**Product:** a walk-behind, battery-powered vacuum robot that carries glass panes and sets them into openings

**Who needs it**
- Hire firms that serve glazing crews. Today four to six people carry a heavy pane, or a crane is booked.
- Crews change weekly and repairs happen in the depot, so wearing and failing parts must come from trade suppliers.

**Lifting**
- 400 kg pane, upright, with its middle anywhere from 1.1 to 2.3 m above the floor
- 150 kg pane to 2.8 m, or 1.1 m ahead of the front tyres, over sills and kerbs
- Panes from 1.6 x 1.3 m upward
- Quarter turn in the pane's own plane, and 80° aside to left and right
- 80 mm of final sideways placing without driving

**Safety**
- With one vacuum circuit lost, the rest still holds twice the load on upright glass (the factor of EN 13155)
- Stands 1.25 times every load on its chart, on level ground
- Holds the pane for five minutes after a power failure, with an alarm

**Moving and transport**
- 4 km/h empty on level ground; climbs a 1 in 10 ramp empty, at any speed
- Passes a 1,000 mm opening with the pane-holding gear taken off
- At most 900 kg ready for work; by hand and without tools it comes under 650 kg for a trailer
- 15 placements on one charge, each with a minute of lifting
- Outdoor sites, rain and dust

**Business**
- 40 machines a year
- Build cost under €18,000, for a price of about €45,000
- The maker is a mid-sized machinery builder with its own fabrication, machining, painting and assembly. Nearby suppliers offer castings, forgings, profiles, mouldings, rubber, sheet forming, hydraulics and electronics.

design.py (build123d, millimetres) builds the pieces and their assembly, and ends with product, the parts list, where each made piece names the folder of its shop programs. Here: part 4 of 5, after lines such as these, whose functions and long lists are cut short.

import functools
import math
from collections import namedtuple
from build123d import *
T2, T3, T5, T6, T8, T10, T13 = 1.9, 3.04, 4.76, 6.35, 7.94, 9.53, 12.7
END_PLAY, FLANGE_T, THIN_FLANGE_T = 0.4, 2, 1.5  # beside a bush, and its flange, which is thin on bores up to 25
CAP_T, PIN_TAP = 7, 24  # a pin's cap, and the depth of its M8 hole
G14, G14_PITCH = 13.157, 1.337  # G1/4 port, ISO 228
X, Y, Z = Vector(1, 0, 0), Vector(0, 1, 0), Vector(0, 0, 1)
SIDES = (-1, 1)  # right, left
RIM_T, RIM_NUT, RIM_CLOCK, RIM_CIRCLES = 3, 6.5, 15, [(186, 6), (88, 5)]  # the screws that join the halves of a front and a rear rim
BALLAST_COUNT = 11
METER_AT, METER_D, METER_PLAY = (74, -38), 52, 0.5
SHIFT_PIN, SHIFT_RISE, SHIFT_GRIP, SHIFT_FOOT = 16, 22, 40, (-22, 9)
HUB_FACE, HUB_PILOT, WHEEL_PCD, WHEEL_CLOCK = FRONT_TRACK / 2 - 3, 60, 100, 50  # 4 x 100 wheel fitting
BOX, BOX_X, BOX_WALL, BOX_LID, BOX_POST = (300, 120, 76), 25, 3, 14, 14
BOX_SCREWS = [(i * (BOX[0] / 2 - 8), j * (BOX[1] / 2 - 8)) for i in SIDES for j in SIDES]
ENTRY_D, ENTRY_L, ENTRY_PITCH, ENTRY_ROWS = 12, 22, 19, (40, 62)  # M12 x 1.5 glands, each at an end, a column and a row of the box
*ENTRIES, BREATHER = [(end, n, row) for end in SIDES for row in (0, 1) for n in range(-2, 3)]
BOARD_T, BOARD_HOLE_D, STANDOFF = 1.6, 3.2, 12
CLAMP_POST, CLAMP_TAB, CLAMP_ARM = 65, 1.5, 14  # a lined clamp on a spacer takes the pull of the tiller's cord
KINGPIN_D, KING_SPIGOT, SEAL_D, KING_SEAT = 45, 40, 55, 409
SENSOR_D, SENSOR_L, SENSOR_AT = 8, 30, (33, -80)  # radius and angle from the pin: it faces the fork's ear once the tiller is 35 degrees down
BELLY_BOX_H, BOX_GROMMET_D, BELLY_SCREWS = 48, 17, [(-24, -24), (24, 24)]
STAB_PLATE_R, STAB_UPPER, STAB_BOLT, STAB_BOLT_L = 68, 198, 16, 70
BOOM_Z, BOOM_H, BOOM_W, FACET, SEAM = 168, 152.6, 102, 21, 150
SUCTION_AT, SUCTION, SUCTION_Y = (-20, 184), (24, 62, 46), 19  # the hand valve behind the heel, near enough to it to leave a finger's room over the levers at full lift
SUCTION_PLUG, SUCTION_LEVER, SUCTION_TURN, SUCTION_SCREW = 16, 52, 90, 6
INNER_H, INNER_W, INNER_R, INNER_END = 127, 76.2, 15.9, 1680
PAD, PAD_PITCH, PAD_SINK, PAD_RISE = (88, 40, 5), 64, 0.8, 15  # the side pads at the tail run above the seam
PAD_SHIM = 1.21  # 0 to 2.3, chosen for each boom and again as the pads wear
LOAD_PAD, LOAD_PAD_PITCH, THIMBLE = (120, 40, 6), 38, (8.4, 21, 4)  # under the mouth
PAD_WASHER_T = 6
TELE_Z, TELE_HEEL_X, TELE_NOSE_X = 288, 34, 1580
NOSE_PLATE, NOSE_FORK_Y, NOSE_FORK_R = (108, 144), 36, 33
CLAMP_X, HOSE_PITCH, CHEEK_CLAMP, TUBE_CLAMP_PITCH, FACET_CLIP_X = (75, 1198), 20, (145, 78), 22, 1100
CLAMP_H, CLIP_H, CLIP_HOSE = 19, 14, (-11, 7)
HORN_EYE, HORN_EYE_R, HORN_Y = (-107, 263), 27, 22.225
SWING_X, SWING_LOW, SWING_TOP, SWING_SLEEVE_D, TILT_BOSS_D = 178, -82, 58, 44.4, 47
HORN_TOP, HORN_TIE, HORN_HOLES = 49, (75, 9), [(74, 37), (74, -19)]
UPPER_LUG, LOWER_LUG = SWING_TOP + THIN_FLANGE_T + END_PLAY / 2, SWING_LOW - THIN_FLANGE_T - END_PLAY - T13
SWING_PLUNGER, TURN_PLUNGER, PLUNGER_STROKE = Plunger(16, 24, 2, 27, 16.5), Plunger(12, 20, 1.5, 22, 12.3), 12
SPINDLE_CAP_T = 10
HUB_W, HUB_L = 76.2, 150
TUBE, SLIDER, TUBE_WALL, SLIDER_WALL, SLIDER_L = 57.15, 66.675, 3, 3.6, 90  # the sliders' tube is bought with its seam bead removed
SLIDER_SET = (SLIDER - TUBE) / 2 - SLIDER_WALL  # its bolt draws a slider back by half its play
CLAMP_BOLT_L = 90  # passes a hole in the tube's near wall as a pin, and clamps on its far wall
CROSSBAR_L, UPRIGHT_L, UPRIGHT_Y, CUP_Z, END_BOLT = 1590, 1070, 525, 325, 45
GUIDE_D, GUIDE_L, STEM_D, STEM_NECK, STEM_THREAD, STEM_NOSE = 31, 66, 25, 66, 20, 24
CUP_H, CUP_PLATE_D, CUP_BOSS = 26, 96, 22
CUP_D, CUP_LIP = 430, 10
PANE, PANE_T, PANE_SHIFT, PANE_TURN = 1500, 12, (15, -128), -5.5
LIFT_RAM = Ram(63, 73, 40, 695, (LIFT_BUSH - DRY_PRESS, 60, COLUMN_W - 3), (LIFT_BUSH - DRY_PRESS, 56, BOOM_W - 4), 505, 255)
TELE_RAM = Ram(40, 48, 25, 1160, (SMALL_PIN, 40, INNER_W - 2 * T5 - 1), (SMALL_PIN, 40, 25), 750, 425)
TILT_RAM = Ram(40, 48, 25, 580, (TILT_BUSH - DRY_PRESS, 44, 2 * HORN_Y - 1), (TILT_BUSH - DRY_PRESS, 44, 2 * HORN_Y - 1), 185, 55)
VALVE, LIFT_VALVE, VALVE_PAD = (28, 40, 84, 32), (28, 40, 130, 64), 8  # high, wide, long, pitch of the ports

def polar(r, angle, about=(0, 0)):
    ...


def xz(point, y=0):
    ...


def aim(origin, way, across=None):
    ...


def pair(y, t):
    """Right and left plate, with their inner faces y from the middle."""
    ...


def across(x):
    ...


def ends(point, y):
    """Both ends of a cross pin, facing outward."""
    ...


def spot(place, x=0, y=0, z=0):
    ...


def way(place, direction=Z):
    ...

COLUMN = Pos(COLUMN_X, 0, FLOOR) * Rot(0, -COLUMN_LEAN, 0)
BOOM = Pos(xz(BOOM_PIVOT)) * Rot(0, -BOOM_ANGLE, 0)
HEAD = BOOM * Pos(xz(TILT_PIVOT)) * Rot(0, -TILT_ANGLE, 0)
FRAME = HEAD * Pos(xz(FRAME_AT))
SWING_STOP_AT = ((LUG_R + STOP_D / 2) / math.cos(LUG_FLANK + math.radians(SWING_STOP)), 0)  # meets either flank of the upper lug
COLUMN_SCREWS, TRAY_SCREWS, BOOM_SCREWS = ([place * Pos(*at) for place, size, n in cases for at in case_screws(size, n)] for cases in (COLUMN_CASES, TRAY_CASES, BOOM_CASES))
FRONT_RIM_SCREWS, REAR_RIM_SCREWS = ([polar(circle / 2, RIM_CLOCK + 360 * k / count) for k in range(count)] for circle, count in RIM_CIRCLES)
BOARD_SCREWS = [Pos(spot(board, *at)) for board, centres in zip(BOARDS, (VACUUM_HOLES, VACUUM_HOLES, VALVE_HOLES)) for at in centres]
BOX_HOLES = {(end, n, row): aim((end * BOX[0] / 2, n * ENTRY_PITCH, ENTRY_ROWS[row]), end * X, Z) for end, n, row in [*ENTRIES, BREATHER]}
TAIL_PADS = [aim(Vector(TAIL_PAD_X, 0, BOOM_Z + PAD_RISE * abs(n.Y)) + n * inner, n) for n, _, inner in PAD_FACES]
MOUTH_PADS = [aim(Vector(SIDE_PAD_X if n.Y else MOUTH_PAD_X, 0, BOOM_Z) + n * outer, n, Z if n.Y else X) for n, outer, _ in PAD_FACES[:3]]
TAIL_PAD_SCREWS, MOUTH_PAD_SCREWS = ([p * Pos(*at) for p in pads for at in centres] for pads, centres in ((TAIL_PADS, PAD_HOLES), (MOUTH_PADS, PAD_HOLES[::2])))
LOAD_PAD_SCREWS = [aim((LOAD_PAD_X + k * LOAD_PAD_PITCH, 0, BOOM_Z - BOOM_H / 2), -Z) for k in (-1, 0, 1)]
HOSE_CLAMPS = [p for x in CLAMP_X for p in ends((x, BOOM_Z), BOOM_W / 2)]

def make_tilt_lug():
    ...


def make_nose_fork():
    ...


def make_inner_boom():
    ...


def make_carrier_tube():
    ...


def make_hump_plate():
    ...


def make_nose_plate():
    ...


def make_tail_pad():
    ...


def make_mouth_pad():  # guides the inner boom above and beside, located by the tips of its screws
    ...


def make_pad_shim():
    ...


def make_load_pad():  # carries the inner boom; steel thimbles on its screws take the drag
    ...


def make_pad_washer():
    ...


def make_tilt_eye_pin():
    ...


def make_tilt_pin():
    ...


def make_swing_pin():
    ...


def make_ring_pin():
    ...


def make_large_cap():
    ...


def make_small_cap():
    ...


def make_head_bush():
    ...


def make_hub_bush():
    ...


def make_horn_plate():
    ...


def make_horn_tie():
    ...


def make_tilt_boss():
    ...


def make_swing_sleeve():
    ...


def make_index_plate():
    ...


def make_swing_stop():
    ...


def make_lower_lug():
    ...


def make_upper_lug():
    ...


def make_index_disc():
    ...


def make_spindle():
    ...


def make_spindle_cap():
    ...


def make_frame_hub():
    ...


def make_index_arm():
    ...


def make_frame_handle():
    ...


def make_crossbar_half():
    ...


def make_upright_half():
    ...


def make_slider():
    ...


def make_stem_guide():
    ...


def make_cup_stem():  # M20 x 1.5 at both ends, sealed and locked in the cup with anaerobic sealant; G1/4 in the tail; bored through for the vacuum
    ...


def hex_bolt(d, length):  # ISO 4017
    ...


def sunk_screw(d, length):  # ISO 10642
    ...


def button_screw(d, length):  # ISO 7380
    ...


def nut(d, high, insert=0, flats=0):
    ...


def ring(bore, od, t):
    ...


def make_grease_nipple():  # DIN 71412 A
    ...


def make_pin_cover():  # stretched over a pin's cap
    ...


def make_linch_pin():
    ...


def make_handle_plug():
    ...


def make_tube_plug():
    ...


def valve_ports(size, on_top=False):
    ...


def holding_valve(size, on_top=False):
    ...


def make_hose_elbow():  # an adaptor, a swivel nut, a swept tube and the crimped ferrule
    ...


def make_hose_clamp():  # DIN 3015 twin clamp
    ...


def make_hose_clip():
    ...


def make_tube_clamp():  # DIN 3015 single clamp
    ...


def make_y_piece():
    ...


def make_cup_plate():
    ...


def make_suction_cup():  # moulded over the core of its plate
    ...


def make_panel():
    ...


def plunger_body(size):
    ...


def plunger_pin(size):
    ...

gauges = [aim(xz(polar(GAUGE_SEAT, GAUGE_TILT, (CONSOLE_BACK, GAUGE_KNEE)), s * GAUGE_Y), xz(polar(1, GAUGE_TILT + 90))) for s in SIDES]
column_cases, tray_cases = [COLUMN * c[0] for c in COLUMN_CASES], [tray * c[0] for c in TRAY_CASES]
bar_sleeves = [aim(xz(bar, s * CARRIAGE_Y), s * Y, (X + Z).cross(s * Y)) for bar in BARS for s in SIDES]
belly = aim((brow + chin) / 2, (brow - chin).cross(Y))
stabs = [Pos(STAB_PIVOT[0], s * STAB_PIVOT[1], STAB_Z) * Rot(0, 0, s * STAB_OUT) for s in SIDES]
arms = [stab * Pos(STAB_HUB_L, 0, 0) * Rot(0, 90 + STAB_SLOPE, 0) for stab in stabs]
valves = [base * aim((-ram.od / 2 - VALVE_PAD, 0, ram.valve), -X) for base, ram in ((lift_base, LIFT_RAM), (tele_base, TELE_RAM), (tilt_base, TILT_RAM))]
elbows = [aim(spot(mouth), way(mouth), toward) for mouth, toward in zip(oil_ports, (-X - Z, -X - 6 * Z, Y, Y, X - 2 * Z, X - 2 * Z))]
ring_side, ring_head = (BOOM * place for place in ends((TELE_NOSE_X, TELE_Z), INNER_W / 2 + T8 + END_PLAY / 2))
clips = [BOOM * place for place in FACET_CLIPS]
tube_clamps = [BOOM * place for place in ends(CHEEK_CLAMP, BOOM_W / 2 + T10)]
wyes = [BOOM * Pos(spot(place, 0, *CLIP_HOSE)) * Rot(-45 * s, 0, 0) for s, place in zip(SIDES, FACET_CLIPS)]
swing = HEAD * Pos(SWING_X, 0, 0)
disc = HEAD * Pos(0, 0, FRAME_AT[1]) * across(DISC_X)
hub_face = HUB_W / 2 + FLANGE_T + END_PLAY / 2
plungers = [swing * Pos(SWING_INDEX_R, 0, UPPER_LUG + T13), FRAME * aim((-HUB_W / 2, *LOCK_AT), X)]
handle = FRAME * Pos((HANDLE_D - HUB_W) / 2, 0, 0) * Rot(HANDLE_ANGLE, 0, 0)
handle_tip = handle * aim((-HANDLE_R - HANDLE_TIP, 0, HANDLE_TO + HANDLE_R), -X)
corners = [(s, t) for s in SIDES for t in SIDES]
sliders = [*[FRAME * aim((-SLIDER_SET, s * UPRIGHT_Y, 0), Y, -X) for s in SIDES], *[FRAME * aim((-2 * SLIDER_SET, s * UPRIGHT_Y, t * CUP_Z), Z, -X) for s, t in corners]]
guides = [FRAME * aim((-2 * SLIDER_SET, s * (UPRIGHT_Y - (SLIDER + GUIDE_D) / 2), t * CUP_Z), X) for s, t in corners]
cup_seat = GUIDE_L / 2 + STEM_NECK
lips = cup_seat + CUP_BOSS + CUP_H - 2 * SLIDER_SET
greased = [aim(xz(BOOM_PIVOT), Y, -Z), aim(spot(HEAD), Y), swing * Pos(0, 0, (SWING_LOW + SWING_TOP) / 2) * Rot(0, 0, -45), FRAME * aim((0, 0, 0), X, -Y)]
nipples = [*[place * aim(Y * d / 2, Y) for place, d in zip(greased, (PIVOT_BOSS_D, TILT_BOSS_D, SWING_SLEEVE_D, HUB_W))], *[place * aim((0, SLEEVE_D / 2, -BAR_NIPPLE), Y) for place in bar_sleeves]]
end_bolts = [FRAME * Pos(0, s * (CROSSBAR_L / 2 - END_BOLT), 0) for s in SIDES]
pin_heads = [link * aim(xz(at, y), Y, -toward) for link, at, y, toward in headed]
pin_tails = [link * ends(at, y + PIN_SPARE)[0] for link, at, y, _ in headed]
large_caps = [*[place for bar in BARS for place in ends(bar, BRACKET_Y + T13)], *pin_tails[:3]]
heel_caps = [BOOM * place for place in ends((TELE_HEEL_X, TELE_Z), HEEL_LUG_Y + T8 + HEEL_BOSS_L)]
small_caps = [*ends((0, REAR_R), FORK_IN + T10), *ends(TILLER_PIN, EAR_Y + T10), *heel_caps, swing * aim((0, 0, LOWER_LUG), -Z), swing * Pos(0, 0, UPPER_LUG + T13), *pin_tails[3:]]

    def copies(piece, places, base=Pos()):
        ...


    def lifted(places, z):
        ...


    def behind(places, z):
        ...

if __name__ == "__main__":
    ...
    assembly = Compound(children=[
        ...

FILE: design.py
        valves[2] * holding_valve(VALVE),  # Boom valve-1
        *copies(make_hose_elbow(), elbows),  # Hose elbow
        *copies(make_mouth_pad(), lifted(MOUTH_PADS, -T6 - PAD_SHIM - PAD[2]), BOOM),  # Mouth pad
        *copies(make_pad_shim(), [*TAIL_PADS, *lifted(MOUTH_PADS, -T6 - PAD_SHIM)], BOOM),  # Pad shim
        *copies(button_screw(6, 10), [*MOUTH_PAD_SCREWS[:2], *MOUTH_PAD_SCREWS[2::2]], BOOM),  # Mouth pad screw
        *copies(make_pad_washer(), lifted(MOUTH_PAD_SCREWS[3::2], PAD_WASHER_T / 2), BOOM),  # Pad washer
        *copies(button_screw(6, 16), lifted(MOUTH_PAD_SCREWS[3::2], PAD_WASHER_T), BOOM),  # Side pad screw
        BOOM * LOAD_PAD_SCREWS[1] * Pos(0, 0, -T6 - LOAD_PAD[2]) * make_load_pad(),  # Load pad-1
        *copies(ring(*THIMBLE), behind(LOAD_PAD_SCREWS, T6), BOOM),  # Load pad washer
        *copies(button_screw(8, 10), LOAD_PAD_SCREWS, BOOM),  # Load pad screw
        *copies(make_hose_clamp(), HOSE_CLAMPS, BOOM),  # Hose clamp
        *copies(button_screw(6, 25), lifted(HOSE_CLAMPS, CLAMP_H), BOOM),  # Hose clamp screw
        *copies(make_hose_clip(), clips),  # Hose clip
        *copies(button_screw(5, 20), lifted(clips, CLIP_H)),  # Hose clip screw
        *copies(make_tube_clamp(), tube_clamps),  # Tube clamp
        *copies(button_screw(5, 20), [place * Pos(0, s * TUBE_CLAMP_PITCH / 2, CLIP_H) for place in tube_clamps for s in SIDES]),  # Tube clamp screw
        *copies(make_y_piece(), wyes),  # Y piece
        BOOM * Pos(0, 0, BOOM_Z) * make_inner_boom(),  # Inner boom-1
        *copies(make_tail_pad(), lifted(TAIL_PADS, PAD_SHIM), BOOM),  # Tail pad
        *copies(sunk_screw(5, 12), lifted(TAIL_PAD_SCREWS, PAD_SHIM + PAD[2] - PAD_SINK), BOOM),  # Tail pad screw
        BOOM * Pos(0, 0, TELE_Z) * make_carrier_tube(),  # Carrier tube-1
        *copies(make_hump_plate(), pair(INNER_W / 2, T8), BOOM),  # Hump plate
        *copies(make_tilt_lug(), pair(HORN_Y, T10), BOOM),  # Tilt lug
        BOOM * Pos(0, 0, BOOM_Z - NOSE_PLATE[1] / 2) * across(INNER_END) * make_nose_plate(),  # Nose plate-1
        *copies(make_nose_fork(), pair(NOSE_FORK_Y, T13), BOOM),  # Nose fork
        behind([ring_head], 0)[0] * make_ring_pin(),  # Ring pin-1
        ring_side * ring(21, 37, 3),  # Ring pin washer-1
        ring_side * Pos(0, 0, 5.6) * make_linch_pin(),  # Linch pin-1
        *copies(make_tilt_eye_pin(), pin_heads[3::2]),  # Tilt eye pin
        pin_heads[4] * make_tilt_pin(),  # Tilt pin-1
        *copies(make_horn_plate(), pair(HORN_Y, T10), HEAD),  # Horn plate
        HEAD * aim(xz(HORN_TIE, -HORN_Y - T10 - 3), Y) * make_horn_tie(),  # Horn tie-1
        greased[1] * make_tilt_boss(),  # Tilt boss-1
        greased[2] * make_swing_sleeve(),  # Swing sleeve-1
        swing * Pos(0, 0, HORN_TOP) * make_index_plate(),  # Index plate-1
        swing * Pos(*SWING_STOP_AT, HORN_TOP - 4) * make_swing_stop(),  # Swing stop-1
        *copies(make_head_bush(), [*ends((0, 0), NOSE_FORK_Y - THIN_FLANGE_T - END_PLAY), aim((SWING_X, 0, SWING_LOW), -Z), Pos(SWING_X, 0, SWING_TOP)], HEAD),  # Head bush
        swing * Pos(0, 0, (LOWER_LUG + UPPER_LUG + T13) / 2) * make_swing_pin(),  # Swing pin-1
        swing * Pos(0, 0, LOWER_LUG) * make_lower_lug(),  # Lower lug-1
        swing * Pos(0, 0, UPPER_LUG) * make_upper_lug(),  # Upper lug-1
        disc * make_index_disc(),  # Index disc-1
        disc * make_spindle(),  # Spindle-1
        FRAME * across(hub_face + SPINDLE_CAP_T / 2) * make_spindle_cap(),  # Spindle cap-1
        FRAME * across(hub_face + SPINDLE_CAP_T) * hex_bolt(16, 150),  # Spindle bolt-1
        behind([disc], 0)[0] * ring(17, 50, 3),  # Spindle washer-1
        behind([disc], 3)[0] * nut(16, 14.8, 4.8),  # Spindle nut-1
        plungers[0] * plunger_body(SWING_PLUNGER),  # Swing plunger body-1
        plungers[0] * plunger_pin(SWING_PLUNGER),  # Swing plunger pin-1
        plungers[1] * plunger_body(TURN_PLUNGER),  # Plunger body-1
        plungers[1] * plunger_pin(TURN_PLUNGER),  # Plunger pin-1
        *copies(make_large_cap(), large_caps),  # Large cap
        *copies(make_small_cap(), small_caps),  # Small cap
        *copies(sunk_screw(8, 25), lifted(large_caps, CAP_T)),  # Large cap screw
        *copies(sunk_screw(8, 25), lifted(small_caps, CAP_T)),  # Small cap screw
        *copies(make_pin_cover(), [*heel_caps, *pin_tails[3::2]]),  # Pin cover
        greased[3] * make_frame_hub(),  # Frame hub-1
        *copies(make_grease_nipple(), nipples),  # Grease nipple
        *copies(make_hub_bush(), [aim((s * HUB_W / 2, 0, 0), s * X) for s in SIDES], FRAME),  # Hub bush
        FRAME * across(-HUB_W / 2 - T13) * make_index_arm(),  # Index arm-1
        handle * make_frame_handle(),  # Frame handle-1
        handle_tip * make_handle_plug(),  # Handle plug-1
        *copies(make_crossbar_half(), ends((0, 0), HUB_L / 2), FRAME),  # Crossbar half
        *copies(make_slider(), sliders),  # Slider
        *copies(make_upright_half(), [aim((-SLIDER_SET, s * UPRIGHT_Y, t * SLIDER / 2), t * Z) for s, t in corners], FRAME),  # Upright half
        *copies(nut(10, 8, flats=17), [place * across(SLIDER / 2) for place in sliders]),  # Weld nut
        *copies(hex_bolt(10, CLAMP_BOLT_L), [place * across(TUBE_WALL - TUBE / 2 - SLIDER_SET + CLAMP_BOLT_L) for place in sliders]),  # Clamp bolt
        *copies(make_tube_plug(), [*ends((0, 0), CROSSBAR_L / 2), *[aim((-SLIDER_SET, s * UPRIGHT_Y, t * UPRIGHT_L / 2), t * Z) for s, t in corners]], FRAME),  # Tube plug
        *copies(hex_bolt(8, 70), behind(end_bolts, TUBE / 2)),  # End bolt
        *copies(nut(8, 6.8, 2.4), lifted(end_bolts, TUBE / 2)),  # End nut
        *copies(make_stem_guide(), guides),  # Stem guide
        *copies(make_cup_stem(), lifted(guides, GUIDE_L / 2)),  # Cup stem
        *copies(nut(STEM_THREAD, 10), behind(guides, GUIDE_L / 2)),  # Stem nut
        *copies(make_cup_plate(), lifted(guides, cup_seat)),  # Cup plate
        *copies(make_suction_cup(), lifted(guides, cup_seat + CUP_BOSS)),  # Suction cup
        FRAME * across(lips) * Pos(*PANE_SHIFT) * Rot(0, 0, PANE_TURN) * make_panel(),  # Panel-1
    ])

    # ---- Pieces
    BLUE, BLACK, GREY, ZINC, GOLD = "#0b32c4 paint", "black paint", "#b9bbc0 paint", "zinc steel", "yellow zinc"
    S355, S235, ALLOY, BRONZE, ACETAL = "structural steel S355", "mild steel S235", "alloy steel 42CrMo4", "phosphor bronze", "acetal (POM)"
    made = {
        (S355, BLUE): ["Floor plate", "Right wall", "Left wall", "Front wall", "Rear wall", "Tail plate", "Tail floor", "Tail deck", "Tail end", "Spine", "Bulkhead", "Bar bracket",
                       "Shift lug", "Shift ear", "Wall gusset", "Pack shelf", "Tray pillar", "Strap pillar", "Steering housing", "Stop pin", "Hose post", "Ballast peg", "Stabiliser plate", "Column", "Column cap",
                       "Column ear", "Column web", "Pivot boss", "Console rib", "Boom top", "Boom bottom", "Boom cheek", "Pivot ring", "Lift ring", "Heel lug", "Heel plate", "Valve bracket", "Pin stop"],
        (S235, BLUE): ["Tank tube", "Tank bottom", "Tank lid", "Console back", "Console top", "Gauge bracket", "Console hood", "Tiller side", "Tiller back", "Tiller front",
                       "Tiller head plate", "Tiller boss", "Handlebar", "Gas spring post"],
        (S355, BLACK): ["Carriage cheek", "Carriage sleeve", "Carriage bridge", "Bridge ear", "Axle saddle", "Steering fork", "Kingpin", "Right ear", "Left ear", "Tiller stop", "Gas spring stud",
                        "Stabiliser hub", "Stabiliser arm", "Roller stub", "Heel boss", "Inner boom", "Carrier tube", "Hump plate", "Tilt lug", "Nose plate", "Nose fork", "Nose pin stop"],
        (S355, ZINC): ["Horn plate", "Horn tie", "Tilt boss", "Swing sleeve", "Index plate", "Lower lug", "Upper lug", "Index disc", "Spindle", "Spindle cap", "Frame hub",
                       "Index arm", "Crossbar half", "Slider", "Upright half", "Stem guide", "Swing stop", "Horn pin stop"],
        (S235, ZINC): ["Ballast plate", "Battery strap", "Electrics tray", "Kingpin shield", "Wheel spacer", "Frame handle", "Pad shim"],
        (S355, GREY): ["Right mudguard", "Left mudguard", "Mudguard flange"],
        ("free-cutting steel 11SMnPb30", GOLD): ["Large cap", "Small cap", "Pad washer"],
        (ALLOY, "steel"): ["Boom pin", "Lift eye pin", "Lift foot pin", "Heel pin", "Tilt eye pin", "Tilt pin", "Swing pin", "Tiller pin", "Rear axle"],
        (ALLOY, GOLD): ["Ring pin"],
        (ALLOY, "blackened steel"): ["Cup stem"],
        ("hardened shaft steel", "chrome"): ["Guide bar"],
        (BRONZE, "bronze"): ["Carriage bush"],
        (ACETAL, "black plastic"): ["Mouth pad", "Load pad", "Tail pad"],
        ("ASA", "#b9bbc0 plastic"): ["Cover"],
        ("FR4", "green plastic"): ["Vacuum board", "Valve board"],
    }
    pieces = {name: {"folder": name.lower().replace(" ", "_"), "material": material, "finish": finish} for (material, finish), names in made.items() for name in names}
    pieces["Bridge ear"]["folder"], pieces["Nose pin stop"]["folder"] = "shift_ear", "pin_stop"
    standard = {
        "ISO4762 M3x6": ["Board screw"], "ISO4762 M5x10": ["Case screw", "Tray screw", "Box screw", "Latch screw", "Cable clamp screw", "Suction valve screw", "Boom case screw"],
        "ISO4762 M5x16": ["Boom cord screw"], "ISO7040 M5": ["Boom cord nut"], "ISO4762 M6x16": ["Bank screw"], "ISO4762 M8x16 with thread lock": ["Rim screw"], "DIN1587 M16 with thread lock": ["Roller nut"],
        "ISO4762 M6x20 with thread lock": ["Overload screw"], "ISO7380 M8x10 with thread lock": ["Load pad screw"], "GLAND M12": ["Cable gland"],
        "ISO4762 M8x16": ["Deck screw"], "ISO4762 M8x25 with thread lock": ["Saddle screw"], "ISO7380 M5x20": ["Hose clip screw", "Tube clamp screw", "Lid screw"], "ISO7380 M6x10": ["Hood screw"],
        "ISO7380 M6x10 with thread lock": ["Mouth pad screw"], "ISO7380 M6x16 with thread lock": ["Side pad screw"], "ISO7380 M6x16": ["Mudguard screw"],
        "ISO7380 M6x25": ["Hose clamp screw"], "ISO7380 M8x20": ["Cover screw"], "ISO10642 M5x12 with thread lock": ["Tail pad screw"], "ISO10642 M8x25 with thread lock": ["Large cap screw", "Small cap screw"],
        "ISO4017 M8x70": ["End bolt"], "ISO4017 M10x90": ["Clamp bolt"], "ISO4017 M12x20 with thread lock": ["Wheel bolt"], "ISO4017 M16x150": ["Spindle bolt"],
        "ISO7040 M6": ["Mudguard nut"], "ISO7040 M8": ["Stud nut", "End nut"], "ISO7040 M12": ["Stabiliser nut", "Shift nut"], "ISO7040 M16": ["Spindle nut"],
        "ISO4035 M20x1.5 with thread lock": ["Stem nut"], "ISO7089 M8": ["Stud washer"], "ISO7089 M12": ["Stabiliser washer", "Shift washer"], "ISO7089 M16": ["Roller washer"],
        "ISO7089 M20": ["Ring pin washer"],
    }
    pieces |= {name: {"bought": size} for size, names in standard.items() for name in names}
    pieces |= {name: {"bought": "BEARING 6204 2RS", "finish": "steel", "material": "steel"} for name in ("Wheel bearing inner", "Wheel bearing outer")}

    def thread(male, d, pitch, start, end):
        return {"male": male, "d": d, "pitch": pitch, "from": start, "to": end}

    def male(d, pitch, z0, z1):
        return thread(True, d, pitch, [0, 0, z0], [0, 0, z1])

    def female(d, pitch, z0, z1, at=(0, 0)):
        return thread(False, d, pitch, [*at, z0], [*at, z1])

    def port(ram):
        return thread(False, G14, G14_PITCH, [-ram.od / 2 - VALVE_PAD, 0, ram.valve], [1 - ram.od / 2, 0, ram.valve])

    def tapped(mouth, d, pitch, depth):
        return thread(False, d, pitch, list(spot(mouth)), list(spot(mouth, z=-depth)))

    def buy(what, *parts):
        for name, finish, material, grams, *threads in parts:
            pieces[name] = {"bought": what, "finish": finish, "material": material, "grams": grams, "threads": threads}

    stud, panel = male(G14, G14_PITCH, 0, -8), male(22, 1, 0, -14)
    buy("transaxle: DC motor 24 V 800 W, gearbox 32:1 with differential, Hall encoder and 20 N m brake, 1200 kg",
        ("Transaxle", "dark grey paint", "steel", 24000), ("Drive hub", BLACK, "steel", 3000, *[female(12, 1.75, 0, -14, polar(WHEEL_PCD / 2, WHEEL_CLOCK + 90 * k)) for k in range(4)]))
    front_nuts, rear_nuts = ([female(8, 1.25, -RIM_T, -RIM_T - RIM_NUT, at) for at in screws] for screws in (FRONT_RIM_SCREWS, REAR_RIM_SCREWS))
    buy("wheel 4.00-10 on split rim, 4 x 100", ("Front rim", BLUE, "steel", 4200, *front_nuts), ("Front tyre", "black rubber", "rubber NR", 5500))
    buy("wheel 13 x 5.00-6 on split rim with hub", ("Rear rim", BLUE, "steel", 2100, *rear_nuts), ("Rear tyre", "black rubber", "rubber NR", 2800))
    buy("hydraulic cylinder 63/40 x 400, 210 bar", ("Lift cylinder", BLACK, "steel", 9500, port(LIFT_RAM)), ("Lift rod", "chrome", "steel", 7800))
    buy("hydraulic cylinder 40/25 x 700, 210 bar", ("Telescope cylinder", BLACK, "steel", 6500, port(TELE_RAM)), ("Telescope rod", "chrome", "steel", 3400))
    buy("hydraulic cylinder 40/25 x 430, 210 bar", ("Tilt cylinder", BLACK, "steel", 3900, port(TILT_RAM)), ("Tilt rod", "chrome", "steel", 2500))
    buy("hydraulic cylinder 32/20 x 100, 210 bar", ("Shift cylinder", BLACK, "steel", 1000), ("Shift rod", "chrome", "steel", 600))
    buy("PTFE-lined bush ISO 3547, 30 x 34 x 40", ("Lift bush", "steel", "steel", 60))
    buy("PTFE-lined bush ISO 3547, 25 x 28 x 40", ("Tilt bush", "steel", "steel", 38))
    buy("PTFE-lined flanged bush 35 x 39 x 26", ("Pivot bush", "steel", "steel", 56))
    buy("PTFE-lined flanged bush 25 x 28 x 21.5", ("Head bush", "steel", "steel", 25))
    buy("PTFE-lined flanged bush 20 x 23 x 21.5", ("Tiller bush", "steel", "steel", 21))
    buy("PTFE-lined flanged bush 40 x 44 x 26", ("Hub bush", "steel", "steel", 65))
    buy("pallet-truck roller 80 x 70, polyamide, with two ball bearings, 20 mm bore", ("Stabiliser roller", "black plastic", "PA6", 540))
    for name, kind, finish, grams, mouths in (("Lift valve", ", with emergency lowering knob", ZINC, 1050, valve_ports(LIFT_VALVE)), ("Boom valve", ", black", BLACK, 750, valve_ports(VALVE)),
                                              ("Telescope valve", ", black, ports on top", BLACK, 750, valve_ports(VALVE, True))):
        buy("double counterbalance valve G1/4, 210 bar" + kind, (name, finish, "steel", grams, stud, *[tapped(mouth, G14, G14_PITCH, 11) for mouth in mouths]))

    buy("hose end, 90 degree swivel, with G1/4 adaptor", ("Hose elbow", ZINC, "steel", 85, stud))
    buy("hydraulic power pack 24 V 2 kW, 4.5 l/min, 180 bar, 8 l tank, filled", ("Power pack", "dark grey paint", "steel", 23000))
    buy("valve bank, four 4/3 solenoid sections with flow regulators, three of them open to tank at rest, creep valve, 24 V 22 W coils", ("Valve bank", "dark grey paint", "steel", 9000))
    for colour in ("black", "red"):
        buy(f"joystick switch 22 mm, two ways, spring return to a locked centre, IP66, {colour}", (f"{colour.title()} lever", f"{colour} plastic", "steel", 60, panel))
    buy("gas spring 19/8, stroke 60, 100 N, stays at any length up to 400 N either way, with eyes", ("Gas spring tube", BLACK, "steel", 130), ("Gas spring rod", "chrome", "steel", 70))
    buy("AGM battery 12 V 120 Ah", ("Battery", "dark grey plastic", "ABS", 35000))
    buy("NiMH standby battery 12 V 0.6 Ah, sealed case, with resettable fuse", ("Standby battery", "black plastic", "ABS", 150))
    buy("battery meter 52 mm, 24 V, IP65, with a contact that opens at 20% charge", ("Battery meter", "black plastic", "PC", 70, male(METER_D, 1.5, 0, -14)))
    buy("knurled mounting ring M52 x 1.5", ("Meter ring", "black plastic", "PA6", 8, female(METER_D, 1.5, 0, 8)))
    buy("battery charger 24 V 10 A, class II, IP65, with fused mains inlet", ("Charger", "#77787c paint", "aluminium", 1900))
    buy("radio receiver 24 V, 12 potential-free relay outputs, with stop relay and hand transmitter", ("Radio receiver", "white plastic", "PC", 550))
    buy("traction controller 24 V 120 A, with main relay, inhibit input and two speed-limit inputs", ("Traction controller", "aluminium", "aluminium", 900))
    buy("contactor 24 V 150 A", ("Contactor", "black plastic", "PA6", 450))
    buy("fuse block with two feeds: 3 x 10 A; 125 A and 80 A; with minus bar", ("Fuse block", "black plastic", "PA6", 250))
    buy("battery pole clamp with fuses 175 A and 15 A", ("Pole fuse", "red plastic", "PA6", 140))
    buy("battery pole clamp with insulating cover", ("Pole clamp", "black plastic", "PA6", 70))
    buy("enclosure IP66 300 x 120 x 90, drilled to order",
        ("Control box", "light grey plastic", "PC", 440, *[female(5, 0.8, BOX[2], BOX[2] - 10, at) for at in BOX_SCREWS], *[tapped(mouth, ENTRY_D, 1.5, BOX_WALL) for mouth in BOX_HOLES.values()]))
    buy("lid with gasket for enclosure 300 x 120", ("Box lid", "light grey plastic", "PC", 170))
    buy("breather plug M12 x 1.5, IP68", ("Breather", "black plastic", "PA6", 3, male(ENTRY_D, 1.5, 0, -8)))
    buy("bolt-on strain sensor 24 V, IP67, with switching output", ("Overload switch", "aluminium", "steel", 110))
    buy("inductive proximity switch M8 x 1, 24 V, 3 mm, IP67", ("Tiller switch", "nickel", "brass", 15, male(SENSOR_D, 1, 0, SENSOR_L)))
    buy("lock nut M8 x 1", ("Tiller switch nut", "nickel", "brass", 3, female(SENSOR_D, 1, 0, 4)))
    buy("battery isolator 250 A", ("Isolator", "red plastic", "PA6", 220))
    buy("diaphragm vacuum pump 24 V 60 W, -0.85 bar", ("Vacuum pump", "aluminium", "aluminium", 1700))
    buy("vacuum switch, two contacts, -0.67 and -0.75 bar", ("Vacuum switch", "#2c4a4e plastic", "PA6", 90))
    buy("banjo vacuum switch G1/4, push-in for 8 mm tube, IP65, closes at -0.67 bar", ("Cup switch", "nickel", "brass", 55, stud))
    buy("inclination switch 24 V, IP67, three potential-free contacts", ("Inclination switch", "black plastic", "PA6", 110))
    buy("junction box IP67 with 12 terminals and sealed entries", ("Junction box", "black plastic", "PA6", 90))
    buy("twin 3/2 hand valve G1/4 for vacuum, one lever that is pulled to unlatch it at both ends, with position switch",
        ("Suction valve", "dark grey paint", "aluminium", 170, *[tapped(aim((0, s * SUCTION_Y, t * SUCTION[2] / 2), t * Z), G14, G14_PITCH, 10) for s, t in corners],
         *[tapped(Pos(s * SUCTION_SCREW, 0, SUCTION[2] / 2), 5, 0.8, 10) for s in SIDES]), ("Suction lever", BLACK, "brass", 100), ("Lever switch", "black plastic", "PA6", 15))
    buy("push-in tee G1/4 for 8 mm tube, with kink guard", ("Tank tee", "nickel", "brass", 80, stud))
    buy("push-in coupling G1/4 for 8 mm tube, with kink guard", ("Guarded coupling", "nickel", "brass", 45, stud))
    buy("push-in coupling G1/4 female for 8 mm tube", ("Gauge coupling", "nickel", "brass", 30, female(G14, G14_PITCH, -6, 0)))
    buy("check valve with filter G1/4, push-in for 8 mm tube", ("Check valve", "brass", "brass", 70, stud))
    buy("push-in hose coupling G1/4 for 8 mm tube", ("Hose coupling", "nickel", "brass", 35, stud))
    buy("vacuum gauge 63, G1/4 at the back", ("Vacuum gauge", "black plastic", "steel", 120, male(G14, G14_PITCH, 0, -16)), ("Gauge dial", "white paint", "aluminium", 10))
    buy("lock nut G1/4", ("Gauge nut", "nickel", "brass", 6, female(G14, G14_PITCH, 0, 6)))
    buy("emergency stop button 22 mm, two break contacts", ("Emergency stop button", "red plastic", "PA6", 55, panel))
    buy("LED pilot lamp 22 mm, green, 24 V 0.5 W", ("Safe lamp", "green plastic", "PC", 20, panel))
    buy("LED pilot lamp with buzzer 22 mm, 12 to 24 V 1 W", ("Vacuum lamp", "red plastic", "PC", 20, panel))
    buy("key switch 22 mm", ("Key switch", "chrome", "zinc", 70, panel))
    buy("panel nut M22 x 1", ("Panel nut", "black plastic", "PA6", 3, female(22, 1, 0, 5)))
    buy("one-hole button box", ("Button box", "yellow plastic", "PC", 110, female(22, 1, BELLY_BOX_H, BELLY_BOX_H - 15)))
    buy("twist grip 22 mm, forward and reverse, spring return, with Hall sensor and dead-man contact", ("Throttle grip", "#48474d rubber", "rubber EPDM", 130))
    buy("hand grip 22 mm", ("Plain grip", "#48474d rubber", "rubber EPDM", 65))
    buy("tapered roller bearing 32009", ("Taper bearing cone", "steel", "steel", 220), ("Taper bearing outer ring", "steel", "steel", 120))
    buy("rod wiper 38.1 x 45 x 5", ("Bar wiper", "black rubber", "rubber NBR", 4))
    buy("lip seal 55 x 75 x 10", ("Kingpin seal", "black rubber", "rubber NBR", 30))
    buy("self-locking shaft nut KM9, M45 x 1.5", ("Kingpin lock nut", ZINC, "steel", 120, female(KINGPIN_D, 1.5, 0, 10)))
    buy("shoulder screw ISO 7379 16 x 40, M12", ("Shift bolt", ZINC, "steel", 115, male(12, 1.75, -SHIFT_GRIP, -SHIFT_GRIP - 18)))
    buy("shoulder screw ISO 7379 16 x 70, M12", ("Stabiliser bolt", ZINC, "steel", 165, male(12, 1.75, -STAB_BOLT_L, -STAB_BOLT_L - 18)))
    buy("spring bolt 10 mm", ("Latch body", BLACK, "steel", 90), ("Latch bolt", ZINC, "steel", 100))
    for size, name, grams in ((TURN_PLUNGER, "Plunger", (65, 130)), (SWING_PLUNGER, "Swing plunger", (90, 190))):
        buy(f"spring index plunger {size.pin} mm, hardened, M{size.thread} x {size.pitch}, with thread lock",
            (f"{name} body", ZINC, "steel", grams[0], male(size.thread, size.pitch, 0, -13)), (f"{name} pin", ZINC, "steel", grams[1]))
    buy("spring clip DIN 11024, 4 mm", ("Spring clip", ZINC, "spring steel", 22))
    buy("linch pin DIN 11023, 5 mm, spring clip ring", ("Linch pin", GOLD, "spring steel", 22))
    buy("large washer ISO 7093, 6.4 x 18", ("Mudguard washer", ZINC, "steel", 3))
    buy("large washer ISO 7093, 17 x 50", ("Spindle washer", ZINC, "steel", 40))
    buy("thick washer DIN 7349, 8.4 x 21 x 4", ("Load pad washer", ZINC, "steel", 9))
    buy("shim washer DIN 988, 35 x 45 x 1.2", ("Pivot washer", "steel", "steel", 6))
    buy("domed cover cap for 36 mm heads", ("Pin cover", "black rubber", "rubber EPDM", 6))
    buy("grease nipple DIN 71412 A M6", ("Grease nipple", ZINC, "steel", 3, male(6, 1, 0, -5)))
    buy("self-adhesive felt ring 80 x 92 x 2.5", ("Felt ring", "grey felt", "felt", 1))
    buy("blind rivet nut M8", ("Rivet nut", ZINC, "steel", 6, female(8, 1.25, 0, -15.2)))
    buy("weld nut DIN 929 M10", ("Weld nut", ZINC, "steel", 10, female(10, 1.5, 0, 8)))
    buy("hexagon spacer M3 x 12, male and female, with thread sealant", ("Standoff", "nickel", "brass", 2, male(3, 0.5, 0, -8), female(3, 0.5, STANDOFF, STANDOFF - 8)))
    buy("hexagon spacer M5 x 65, male and female", ("Clamp spacer", ZINC, "steel", 28, male(5, 0.8, 0, -6), female(5, 0.8, CLAMP_POST, CLAMP_POST - 10)))
    buy("rubber-lined cable clamp DIN 3016, 7 mm", ("Cord clamp", ZINC, "steel", 5))
    buy("drain plug DIN 910 G1/4 with sealing ring", ("Drain plug", "brass", "brass", 22, stud))
    buy("twin hose clamp 10 mm", ("Hose clamp", "aluminium", "aluminium", 40))
    buy("tube clip 11 mm", ("Hose clip", "aluminium", "aluminium", 22))
    buy("single tube clamp 8 mm", ("Tube clamp", "aluminium", "aluminium", 30))
    buy("push-in Y piece for 8 mm tube", ("Y piece", "nickel", "brass", 80))
    buy("ribbed plug for square tube 57", ("Tube plug", "black plastic", "LDPE", 18))
    buy("ribbed plug for round tube 19", ("Handle plug", "grey plastic", "LDPE", 3))
    buy("rubber grommet 5 x 9", ("Grommet", "black rubber", "rubber EPDM", 1))
    buy("rubber grommet 13 x 17", ("Box grommet", "black rubber", "rubber EPDM", 2))
    buy("self-adhesive foam strip 40 x 10", ("Strap pad", "black rubber", "foam", 12))
    buy("self-adhesive foam strip 40 x 5", ("Battery band", "black rubber", "foam", 30))
    buy("self-adhesive rubber mat, 6 mm", ("Battery mat", "black rubber", "rubber EPDM", 450))
    buy(f"suction cup {CUP_D} mm with ribbed face, on aluminium plate, M20 x 1.5",
        ("Suction cup", "black rubber", "rubber EPDM", 1440), ("Cup plate", "aluminium", "aluminium", 3140, female(STEM_THREAD, 1.5, 0, STEM_NOSE + 3)))
    buy("film-faced plywood sheet 1500 x 1500 x 12", ("Panel", "#8a7f78 paint", "plywood", 18000))
    pieces["Panel"]["prop"] = True
    for name, finish in (("Roller nut", "blackened steel"), ("Wheel bolt", GOLD), ("Large cap screw", ZINC), ("Small cap screw", ZINC), ("Mudguard screw", ZINC), ("Hood screw", ZINC), ("Rim screw", ZINC)):
        pieces[name]["finish"] = finish

    # ---- Bodies, joins and order: each step also names the body that its copies belong to
    # Each weldment is welded, bored and coated before anything is fitted to it; here it is welded where it goes in
    # Keel, column and tail are weldments of their own, which fit the mill and are bored there before they join the floor plate.
    bodies, joins = {"chassis": []}, []

    def named(name, *numbers):
        return [f"{name}-{n}" for n in numbers]

    def put(body, names, direction=None, travel=150, to=(), how="weld"):
        names = [names] if isinstance(names, str) else names
        for name, owner in zip(names, [body] * len(names) if isinstance(body, str) else body):
            bodies.setdefault(owner, []).append(name)
        joins.extend([name, other, how] for name in names for other in to)
        if isinstance(direction, list):
            return {"put": names, "path": direction}
        return {"put": names} | ({"from": direction, "travel": travel} if direction else {})

    def group(name, steps, *path):
        move = {"path": [list(leg) for leg in path]} if len(path) > 1 else {"from": list(path[0].normalized()), "travel": path[0].length}
        return [{"group": name, "steps": steps}, {"put": ["@" + name], **move}]

    def pinned(body, name, cap_name, first, axis=Y, travel=200):
        return [put(body, name, -axis, travel), *[put(body, f"{part}-{first + k}", s * axis, 30) for k, s in enumerate(SIDES) for part in (cap_name, cap_name + " screw")]]

    def keyed(body, name, cap_name, n, travel=200):
        return [put(body, name, Y, travel), *[put(body, f"{part}-{n}", -Y, 30) for part in (cap_name, cap_name + " screw")]]

    def nipple(body, n):
        return put(body, f"Grease nipple-{n}", way(nipples[n - 1]), 20)

    def rim_screws(body, wheel, direction):
        """Those of one wheel: right and left at the front, then at the rear."""
        counts = [count for _, count in RIM_CIRCLES for _ in SIDES]
        return put(body, named("Rim screw", *range(sum(counts[:wheel - 1]) + 1, sum(counts[:wheel]) + 1)), direction, 60)

    HANDS = [(1, -1, "right"), (2, 1, "left")]
    upward, ahead, above, facing, upright = way(COLUMN), way(BOOM, X), way(BOOM), way(HEAD, X), way(HEAD)

    # Chassis weldment, MAG fillet welds
    spines, ears, tail_plates = named("Spine", 1, 2), named("Column ear", 1, 2), named("Tail plate", 1, 2)
    keel = [put("chassis", "Rear wall-1"), put("chassis", spines, X, to=["Rear wall-1"]), put("chassis", "Pack shelf-1", Z, to=spines), put("chassis", "Pin stop-1", Y, to=["Spine-2"])]
    column = [put("chassis", "Column-1"), put("chassis", "Column cap-1", upward, to=["Column-1"]), put("chassis", ears, upward, to=["Column cap-1"]),
              put("chassis", "Column web-1", upward, to=["Column cap-1", *ears]), put("chassis", "Pivot boss-1", Y, to=ears)]
    tail = [put("chassis", "Tail floor-1"), put("chassis", [*named("Stop pin", 1, 2), "Tail end-1", "Steering housing-1"], Z, to=["Tail floor-1"])]
    for k, s, _ in HANDS:
        tail += [put("chassis", f"Tail plate-{k}", s * Y, to=["Tail floor-1", "Tail end-1"]), put("chassis", named("Ballast peg", k, k + 2), s * Y, to=[f"Tail plate-{k}"])]
    tail += [put("chassis", "Tail deck-1", Z, to=["Tail end-1", "Steering housing-1", *tail_plates]), put("chassis", "Hose post-1", Z, to=["Tail deck-1"])]
    for name, others in (("Floor plate-1", [*spines, "Rear wall-1", "Column-1", *tail_plates]), ("Column-1", [*spines, "Tail deck-1"]), ("Rear wall-1", ["Tail floor-1", *tail_plates])):
        joins += [[other, name, "weld"] for other in others]
    order = [put("chassis", "Floor plate-1"), put("chassis", "Strap pillar-1", Z, to=["Floor plate-1"]),
             *group("keel", keel, 300 * Z), *group("column", column, 300 * upward), *group("tail", tail, -250 * X),
             put("chassis", "Bulkhead-1", Z, 200, ["Floor plate-1", *named("Spine", 1, 2)]),
             put("chassis", named("Bar bracket", 1, 2), Z, 200, ["Floor plate-1", "Bulkhead-1"]),
             put("chassis", "Shift lug-1", Z, to=["Bar bracket-1", "Bulkhead-1"]),
             put("chassis", named("Shift ear", 1, 2), Z, to=["Shift lug-1"]),
             put("chassis", [*named("Tray pillar", 1, 2, 3, 4), *named("Stop pin", 7, 8, 9, 10)], Z, to=["Floor plate-1"])]
    for k, s, hand in HANDS:
        wall, lower, upper = f"{hand.title()} wall-1", *named("Stabiliser plate", 2 * k - 1, 2 * k)
        order += [put("chassis", wall, s * Y, to=["Floor plate-1", "Bulkhead-1"]),
                  put("chassis", named("Wall gusset", 2 * k - 1, 2 * k), Z, to=["Floor plate-1", wall]),
                  put("chassis", lower, s * Y, to=["Floor plate-1"]),
                  put("chassis", named("Stop pin", 2 * k + 1, 2 * k + 2), Z, to=[lower]),
                  put("chassis", upper, s * Y, to=[wall, *named("Stop pin", 2 * k + 1, 2 * k + 2)])]
    order += [put("chassis", "Front wall-1", X, to=["Floor plate-1", "Right wall-1", "Left wall-1"])]
    for k, s, hand in HANDS:
        order += group(f"{hand} tank", [put("chassis", f"Tank tube-{k}"), put("chassis", f"Tank bottom-{k}", -upward, to=[f"Tank tube-{k}"]),
                                        put("chassis", f"Tank lid-{k}", upward, to=[f"Tank tube-{k}"])], s * 100 * Y)
        joins.append([f"Tank tube-{k}", "Column-1", "weld"])
        order.append(put("chassis", f"Console rib-{k}", s * Y, to=["Column-1"]))
    order += [put("chassis", "Console back-1", -X, to=named("Console rib", 1, 2)),
              put("chassis", "Console top-1", -X, to=["Console back-1"]),
              put("chassis", named("Gauge bracket", 1, 2), X, to=["Console back-1"]),
              *[put("chassis", f"Pivot bush-{k}", s * Y, to=["Pivot boss-1"], how="press") for k, s, _ in HANDS], nipple("chassis", 1)]

    # Front axle on its carriage
    steps = [put("carriage", "Carriage bridge-1"), put("carriage", named("Carriage cheek", 1, 2), -Z, to=["Carriage bridge-1"]),
             put("carriage", named("Bridge ear", 1, 2), Z, to=["Carriage bridge-1"])]
    for k, s, _ in HANDS:
        steps += [put("carriage", named("Carriage sleeve", k, k + 2), s * Y, to=[f"Carriage cheek-{k}"]), put("carriage", f"Axle saddle-{k}", -Z, to=[f"Carriage cheek-{k}"])]
    for n, place in enumerate(bar_sleeves, 1):
        steps += [*[put("carriage", f"{name}-{n}", s * way(place), 60, [f"Carriage sleeve-{n}"], "press") for s, name in zip(SIDES, ("Bar wiper", "Carriage bush"))], nipple("carriage", n + 4)]
    steps += [put(["carriage", "right wheel", "left wheel"], ["Transaxle-1", *named("Drive hub", 1, 2)], -Z), put("carriage", named("Saddle screw", *range(1, 9)), -Z)]
    order += group("front axle", steps, 23 * Z, 16 * X + 22 * Z, 300 * Z)
    order += [*pinned("chassis", "Guide bar-1", "Large cap", 1, travel=520), *pinned("chassis", "Guide bar-2", "Large cap", 3, travel=520),
              put(["chassis", "carriage"], ["Shift cylinder-1", "Shift rod-1"], Z), put(["chassis", "carriage"], named("Shift bolt", 1, 2), X, 70),
              *[put(["chassis", "carriage"], named(name, 1, 2), -X, 25) for name in ("Shift washer", "Shift nut")]]

    # Steering
    order += [put(["fork", "chassis"], ["Taper bearing cone-1", "Taper bearing outer ring-1"], -Z), put("chassis", "Kingpin seal-1", -Z, to=["Steering housing-1"], how="press")]
    order += group("fork", [put("fork", "Steering fork-1"), put("fork", "Kingpin-1", Z, to=["Steering fork-1"]),
                            put("fork", ["Right ear-1", "Left ear-1"], Z, to=["Steering fork-1"]), put("fork", "Tiller stop-1", Y, to=["Right ear-1", "Left ear-1"]),
                            put("fork", "Gas spring stud-1", Y, to=["Left ear-1"]), put("fork", "Overload switch-1", -Z), put("fork", named("Overload screw", 1, 2), -Z)], -300 * Z)
    order += [put(["fork", "chassis"], ["Taper bearing cone-2", "Taper bearing outer ring-2"], Z), put("chassis", "Felt ring-1", Z, to=["Steering housing-1"], how="glue"),
              put("fork", "Kingpin shield-1", Z), put("fork", "Kingpin lock nut-1", Z)]
    joins += [[name, "Steering housing-1", "press"] for name in named("Taper bearing outer ring", 1, 2)]
    for k, s, hand in HANDS:
        wheel = f"{hand} rear wheel"
        inner, outer = ([f"Wheel bearing inner-{n}", f"Wheel bearing outer-{n}"] for n in (2 * k - 1, 2 * k))
        order += group(wheel, [put(wheel, [f"Rear rim-{k}", f"Rear tyre-{k}"]), rim_screws(wheel, k + 2, s * Y), put(["fork", wheel], inner, -s * Y), put("fork", f"Wheel spacer-{2 * k}", s * Y),
                               put(["fork", wheel], outer, s * Y), put("fork", f"Wheel spacer-{4 * k - 3}", s * Y)], -250 * Z)
        joins += [[bearing[1], f"Rear rim-{k}", "press"] for bearing in (inner, outer)]
    order += [put("fork", "Wheel spacer-3", -Z, 250), *pinned("fork", "Rear axle-1", "Small cap", 1, travel=320)]

    # Stabilisers
    for (k, s, hand), stab, arm in zip(HANDS, stabs, arms):
        body = f"{hand} stabiliser"
        order += group(body, [put(body, f"Stabiliser hub-{k}"), put(body, f"Stabiliser arm-{k}", way(arm), to=[f"Stabiliser hub-{k}"]),
                              put(body, f"Roller stub-{k}", way(arm), to=[f"Stabiliser arm-{k}"]), put(f"{hand} roller", f"Stabiliser roller-{k}", way(arm)),
                              put(body, f"Roller washer-{k}", way(arm)), put(body, f"Roller nut-{k}", way(arm)),
                              put([body, f"{hand} latch"], [f"Latch body-{k}", f"Latch bolt-{k}"], Z), put(body, named("Latch screw", *range(4 * k - 3, 4 * k + 1)), Z)], 150 * way(stab, X))
        order += [put("chassis", f"Stabiliser bolt-{k}", Z), put("chassis", f"Stabiliser washer-{k}", -Z, 40), put("chassis", f"Stabiliser nut-{k}", -Z, 40)]

    # Hydraulics, electrics and vacuum on the chassis
    order += group("lift cylinder", [put(["lift barrel", "lift rod"], ["Lift cylinder-1", "Lift rod-1"]),
                                     *[put(body, f"Lift bush-{first + k}", s * Y, 60, [eye], "press")
                                       for first, body, eye in ((0, "lift barrel", "Lift cylinder-1"), (2, "lift rod", "Lift rod-1")) for k, s, _ in HANDS]], 200 * Z)
    order += [*keyed("chassis", "Lift foot pin-1", "Large cap", 5, 125),
              put("lift barrel", "Lift valve-1", way(valves[0]), 40), put("lift barrel", named("Hose elbow", 1, 2), -Y, 40),
              put("chassis", "Power pack-1", Z), put("chassis", named("Deck screw", 6, 7, 8, 9), Z, 220),
              put("chassis", named("Battery mat", 1, 2), Z, 300, ["Floor plate-1"], "glue")]
    for k, _, hand in HANDS:
        order += group(f"{hand} battery", [put("chassis", f"Battery-{k}"), put("chassis", f"Battery band-{k}", -Z, 60, [f"Battery-{k}"], "glue")], 300 * Z)
    order += [*group("strap", [put("chassis", "Battery strap-1"), put("chassis", named("Strap pad", 1, 2), -Z, to=["Battery strap-1"], how="glue")], 150 * Z), put("chassis", "Deck screw-1", Z)]
    order += group("electrics", [put("chassis", "Electrics tray-1"),
                                 put("chassis", [*named("Vacuum pump", 1, 2), "Traction controller-1", *named("Contactor", 1, 2), "Fuse block-1", "Standby battery-1"], Z),
                                 put("chassis", named("Tray screw", *range(1, len(TRAY_SCREWS) + 1)), Z), put("chassis", "Control box-1", Z),
                                 *[put("chassis", [f"Cable gland-{n}" for n, entry in enumerate(ENTRIES, 1) if entry[0] == s], s * X, 30) for s in SIDES], put("chassis", "Breather-1", X, 30),
                                 put("chassis", named("Standoff", *range(1, len(BOARD_SCREWS) + 1)), Z), put("chassis", [*named("Vacuum board", 1, 2), "Valve board-1"], Z),
                                 put("chassis", named("Board screw", *range(1, len(BOARD_SCREWS) + 1)), Z),
                                 put("chassis", "Box lid-1", Z), put("chassis", named("Lid screw", 1, 2, 3, 4), Z)], 150 * Z)
    order += [put("chassis", named("Deck screw", 2, 3, 4, 5), Z),
              put("chassis", ["Pole fuse-1", "Pole clamp-1"], Z, to=["Battery-1"], how="clamp"), put("chassis", named("Pole clamp", 2, 3), Z, to=["Battery-2"], how="clamp"),
              put("chassis", "Isolator-1", Z, 60), put("chassis", named("Case screw", 13, 14), Z, 60),
              put("chassis", "Cord clamp-2", Z, 60), put("chassis", "Boom cord screw-1", -X), put("chassis", "Boom cord nut-1", [15 * X, 120 * Z]),
              put("chassis", ["Emergency stop button-1", "Safe lamp-1", "Vacuum lamp-1"], Z), put("chassis", named("Panel nut", 1, 2, 3), [-45 * Z, -150 * X]),
              *[step for device, fixing in (("Red lever-1", "Panel nut-6"), ("Black lever-1", "Panel nut-5"), ("Black lever-2", "Panel nut-7"), ("Battery meter-1", "Meter ring-1"))
                for step in (put("chassis", device, Z), put("chassis", fixing, [-45 * Z, -150 * X]))],
              put("chassis", "Valve bank-1", -X, 200), put("chassis", named("Bank screw", 1, 2, 3, 4), -X),
              *[put("chassis", name, -X) for name in ("Clamp spacer-1", "Cord clamp-1", "Cable clamp screw-1")],
              put("chassis", named("Drain plug", 1, 2), -upward, 20)]
    order += group("hood", [put("chassis", "Console hood-1"), put("chassis", "Key switch-1", -Y), put("chassis", "Panel nut-4", Y, 60)], -160 * X)
    order += [*[put("chassis", named("Hood screw", k, k + 2), s * Y) for k, s, _ in HANDS],
              put("chassis", "Radio receiver-1", way(column_cases[1]), 40), put("chassis", named("Case screw", 5, 6, 7, 8), way(column_cases[1]), 70),
              *[put("chassis", name, [12 * upward, 120 * s * Y]) for k, s, _ in HANDS for name in (f"Tank tee-{k}", f"Check valve-{k}", f"Hose coupling-{k}")],
              put("chassis", ["Charger-1", *named("Vacuum switch", 1, 2)], way(column_cases[0]), 30),
              put("chassis", named("Case screw", 1, 2, 3, 4, 9, 10, 11, 12), way(column_cases[0]), 50)]
    for k, gauge in enumerate(gauges, 1):
        order += [put("chassis", [f"Vacuum gauge-{k}", f"Gauge dial-{k}"], way(gauge), 40), *[put("chassis", f"Gauge {name}-{k}", -way(gauge), 25) for name in ("nut", "coupling")]]

    # Tiller
    skin = ["Tiller back-1", "Tiller front-1", "Tiller head plate-1"]
    order += group("tiller", [put("tiller", "Tiller side-1"), *[put("tiller", name, Y, to=["Tiller side-1"]) for name in skin], put("tiller", "Tiller side-2", Y, to=skin),
                              put("tiller", ["Tiller boss-1", "Handlebar-1"], Y, 260, named("Tiller side", 1, 2)), put("tiller", "Gas spring post-1", Y, to=named("Tiller side", 1, 2)),
                              *[put("tiller", f"Tiller bush-{k}", s * Y, to=["Tiller boss-1"], how="press") for k, s, _ in HANDS],
                              put("tiller", "Tiller switch-1", -Y, 50), put("tiller", "Tiller switch nut-1", [35 * Y, -100 * Z]),
                              put("tiller", "Grommet-1", -Y), put("tiller", "Plain grip-1", Y, to=["Handlebar-1"], how="press"),
                              put("tiller", "Throttle grip-1", -Y, to=["Handlebar-1"], how="press"),  # only its collar grips the bar, and its sleeve turns
                              put("tiller", "Box grommet-1", way(belly)), put("tiller", "Button box-1", way(belly)), put("tiller", named("Box screw", 1, 2), way(belly)),
                              put("tiller", "Emergency stop button-2", way(belly))], -400 * X)
    order += [*pinned("fork", "Tiller pin-1", "Small cap", 3), put(["gas tube", "gas rod"], ["Gas spring tube-1", "Gas spring rod-1"], Y),
              put(["fork", "tiller"], named("Stud washer", 1, 2), Y), put(["fork", "tiller"], named("Stud nut", 1, 2), Y)]

    # Front wheels and ballast
    for k, s, hand in HANDS:
        pegs = named("Ballast peg", k, k + 2)
        order += [put(f"{hand} wheel", [f"Front rim-{k}", f"Front tyre-{k}"], s * Y), rim_screws(f"{hand} wheel", k, s * Y),
                  put(f"{hand} wheel", named("Wheel bolt", *range(4 * k - 3, 4 * k + 1)), s * Y),
                  *[put("chassis", f"Ballast plate-{(k - 1) * BALLAST_COUNT + n + 1}", s * Y, 200, pegs, "rests") for n in range(BALLAST_COUNT)],
                  *[put("chassis", f"Spring clip-{n}", Z, 80, [f"Ballast peg-{n}"], "clamp") for n in (k, k + 2)]]

    # Boom
    steps = [put("boom", "Boom bottom-1"), put("boom", "Boom top-1", above, to=["Boom bottom-1"]), put("boom", named("Heel lug", 1, 2), above, to=["Boom top-1"]),
             put("boom", "Heel plate-1", -ahead, to=["Boom bottom-1", "Boom top-1"]), put("boom", "Valve bracket-1", -ahead, to=["Heel plate-1"])]
    for k, s, _ in HANDS:
        steps += [put("boom", f"Boom cheek-{k}", s * Y, to=["Boom bottom-1"]), put("boom", [f"Pivot ring-{k}", f"Lift ring-{k}"], s * Y, to=[f"Boom cheek-{k}"]),
                  put("boom", f"Heel boss-{k}", s * Y, to=[f"Heel lug-{k}"])]
    steps += [put("boom", "Pin stop-2", Y, to=["Pivot ring-2"]), put("boom", "Pin stop-3", Y, to=["Lift ring-2"]),
              put("boom", ["Junction box-1", "Inclination switch-1"], -above), put("boom", named("Boom case screw", 1, 2, 3, 4), -above)]
    order += [*group("outer boom", steps, 200 * Z), put("boom", named("Pivot washer", 1, 2), -X, 80),
              *keyed("boom", "Boom pin-1", "Large cap", 6, 140), *keyed("boom", "Lift eye pin-1", "Large cap", 7),
              put(["boom", "suction lever", "boom"], ["Suction valve-1", "Suction lever-1", "Lever switch-1"], -ahead, 60),
              put("boom", named("Suction valve screw", 1, 2), above, 60), put("boom", named("Cup switch", 1, 2), above, 60),
              put("boom", named("Guarded coupling", 1, 2), -above, 20)]
    steps = [put("inner boom", "Inner boom-1"), *[put("inner boom", f"Hump plate-{k}", s * Y, to=["Inner boom-1"]) for k, s, _ in HANDS],
             put("inner boom", "Carrier tube-1", above, to=named("Hump plate", 1, 2)), put("inner boom", named("Tilt lug", 1, 2), above, to=["Carrier tube-1"]),
             put("inner boom", "Nose plate-1", ahead, to=["Inner boom-1", *named("Hump plate", 1, 2)]), put("inner boom", named("Nose fork", 1, 2), ahead, to=["Nose plate-1"]),
             put("inner boom", "Nose pin stop-1", Y, to=["Tilt lug-2"]), put("inner boom", "Nose pin stop-2", Y, to=["Nose fork-2"])]
    for n, pad in enumerate(TAIL_PADS, 1):
        steps += [put("inner boom", names, way(BOOM * pad)) for names in (f"Pad shim-{n}", f"Tail pad-{n}", named("Tail pad screw", 3 * n - 2, 3 * n - 1, 3 * n))]
    order += group("inner boom", steps, 950 * ahead)
    run_out = {"aside": {name: 645 * ahead for name in bodies["inner boom"]}}  # with the rod pushed in, the boom's own stroke is room enough
    for n, pad in enumerate(MOUTH_PADS, 1):
        order += [put("boom", name, [110 * ahead, 120 * (way(BOOM * pad) if n > 1 else Y)]) for name in (f"Mouth pad-{n}", f"Pad shim-{n + 4}")]
    order += group("load pad", [put("boom", "Load pad-1"), put("boom", named("Load pad washer", 1, 2, 3), -above, 20)], 135 * ahead, -120 * above)
    order += [put("boom", named("Mouth pad screw", 1, 2), above) | run_out, put("boom", named("Load pad screw", 1, 2, 3), -above),
              put(["inner boom", "boom"], ["Telescope cylinder-1", "Telescope rod-1"], above) | run_out, *pinned("boom", "Heel pin-1", "Small cap", 5),
              put("ring pin", "Ring pin-1", Y), put("ring pin", "Ring pin washer-1", -Y), put("ring pin", "Linch pin-1", way(ring_side, Y), 60, ["Ring pin-1"], "clamp"),
              put("inner boom", "Telescope valve-1", above), put("inner boom", named("Hose elbow", 3, 4), above, 40)]
    for k, s, _ in HANDS:
        order += [put("boom", [f"Mouth pad screw-{k + 2}", f"Pad washer-{k}"], s * Y), put("boom", f"Side pad screw-{k}", s * Y),
                  put("boom", [*named("Hose clamp", k, k + 2), f"Tube clamp-{k}"], s * Y), put("boom", [*named("Hose clamp screw", k, k + 2), *named("Tube clamp screw", 2 * k - 1, 2 * k)], s * Y),
                  put("boom", f"Hose clip-{k}", way(clips[k - 1])), put("boom", f"Y piece-{k}", ahead, 50, [f"Hose clip-{k}"], "clamp"),
                  put("boom", f"Hose clip screw-{k}", way(clips[k - 1])), put("boom", f"Pin cover-{k}", s * Y, 30, [f"Small cap-{k + 4}"], "press")]

    # Head, knuckle and frame
    horns = named("Horn plate", 1, 2)
    order += group("head", [put("head", "Swing sleeve-1"), put("head", "Index plate-1", upright, to=["Swing sleeve-1"]), put("head", "Swing stop-1", upright, to=["Index plate-1"]),
                            put("head", horns, -facing, to=["Swing sleeve-1", "Index plate-1"]), put("head", ["Tilt boss-1", "Horn tie-1"], Y, to=horns), put("head", "Horn pin stop-1", Y, to=horns[1:]),
                            *[put("head", f"Head bush-{k}", s * Y, to=["Tilt boss-1"], how="press") for k, s, _ in HANDS],
                            *[put("head", f"Head bush-{k + 2}", s * upright, to=["Swing sleeve-1"], how="press") for k, s, _ in HANDS], nipple("head", 2), nipple("head", 3)], 300 * ahead)
    order += [*keyed("inner boom", "Tilt pin-1", "Small cap", 10),
              *group("tilt cylinder", [put(["tilt barrel", "tilt rod"], ["Tilt cylinder-1", "Tilt rod-1"]), put("tilt barrel", "Tilt bush-1", Y, 60, ["Tilt cylinder-1"], "press"),
                                       put("tilt rod", "Tilt bush-2", Y, 60, ["Tilt rod-1"], "press")], 150 * above),
              *keyed("inner boom", "Tilt eye pin-1", "Small cap", 9), put("inner boom", "Pin cover-3", -Y, 30, ["Small cap-9"], "press"),
              *keyed("head", "Tilt eye pin-2", "Small cap", 11), put("head", "Pin cover-4", -Y, 30, ["Small cap-11"], "press"),
              put("tilt barrel", "Boom valve-1", way(valves[2])), put("tilt barrel", named("Hose elbow", 5, 6), -Y, 40)]
    order += group("knuckle and frame", [
        put("knuckle", "Index disc-1"), put("knuckle", "Spindle-1", facing, to=["Index disc-1"]), put("knuckle", ["Lower lug-1", "Upper lug-1"], -facing, to=["Index disc-1"]),
        *group("crossbar", [put("frame", "Frame hub-1"), *[put("frame", f"Crossbar half-{k}", s * Y, to=["Frame hub-1"]) for k, s, _ in HANDS],
                            put("frame", "Index arm-1", -facing, to=["Frame hub-1"]), put("frame", "Frame handle-1", facing, to=["Index arm-1"]),
                            *[put("frame", f"Hub bush-{k}", s * facing, to=["Frame hub-1"], how="press") for k, s, _ in HANDS], nipple("frame", 4)], 200 * facing),
        put("knuckle", "Spindle cap-1", facing), put("knuckle", "Spindle bolt-1", facing), put("knuckle", "Spindle washer-1", -facing, 40), put("knuckle", "Spindle nut-1", -facing)], 250 * facing)
    order += [*pinned("knuckle", "Swing pin-1", "Small cap", 7, upright),
              put(["knuckle", "swing lock"], ["Swing plunger body-1", "Swing plunger pin-1"], upright), put(["frame", "rotation lock"], ["Plunger body-1", "Plunger pin-1"], facing)]
    for k, s, hand in HANDS:
        order += group(f"{hand} upright", [put("frame", f"Slider-{k}"), put("frame", f"Weld nut-{k}", -facing, to=[f"Slider-{k}"]),
                                           put("frame", named("Upright half", 2 * k - 1, 2 * k), facing, to=[f"Slider-{k}"])], s * 350 * Y)
        order += [put("frame", f"Clamp bolt-{k}", -facing), put("frame", f"End bolt-{k}", -upright), put("frame", f"End nut-{k}", upright),
                  put("frame", f"Tube plug-{k}", s * Y, to=[f"Crossbar half-{k}"], how="press")]
    for n, (s, t) in enumerate(corners, 1):
        slider = f"Slider-{n + 2}"
        order += group(f"cup holder {n}", [put("frame", slider), put("frame", f"Weld nut-{n + 2}", -facing, to=[slider]), put("frame", f"Stem guide-{n}", -s * Y, to=[slider]),
                                           put("frame", f"Cup stem-{n}", facing), put("frame", f"Stem nut-{n}", -facing), put("frame", f"Hose coupling-{n + 2}", -facing),
                                           put("frame", [f"Cup plate-{n}", f"Suction cup-{n}"], facing)], t * 300 * upright)
        order += [put("frame", f"Clamp bolt-{n + 2}", -facing), put("frame", f"Tube plug-{n + 2}", t * upright, to=[f"Upright half-{n}"], how="press")]
    order.append(put("frame", "Handle plug-1", -facing, 40, ["Frame handle-1"], "press"))

    # The cover goes on last, and comes off upward and forward after four screws
    steps = [put("chassis", "Cover-1")]
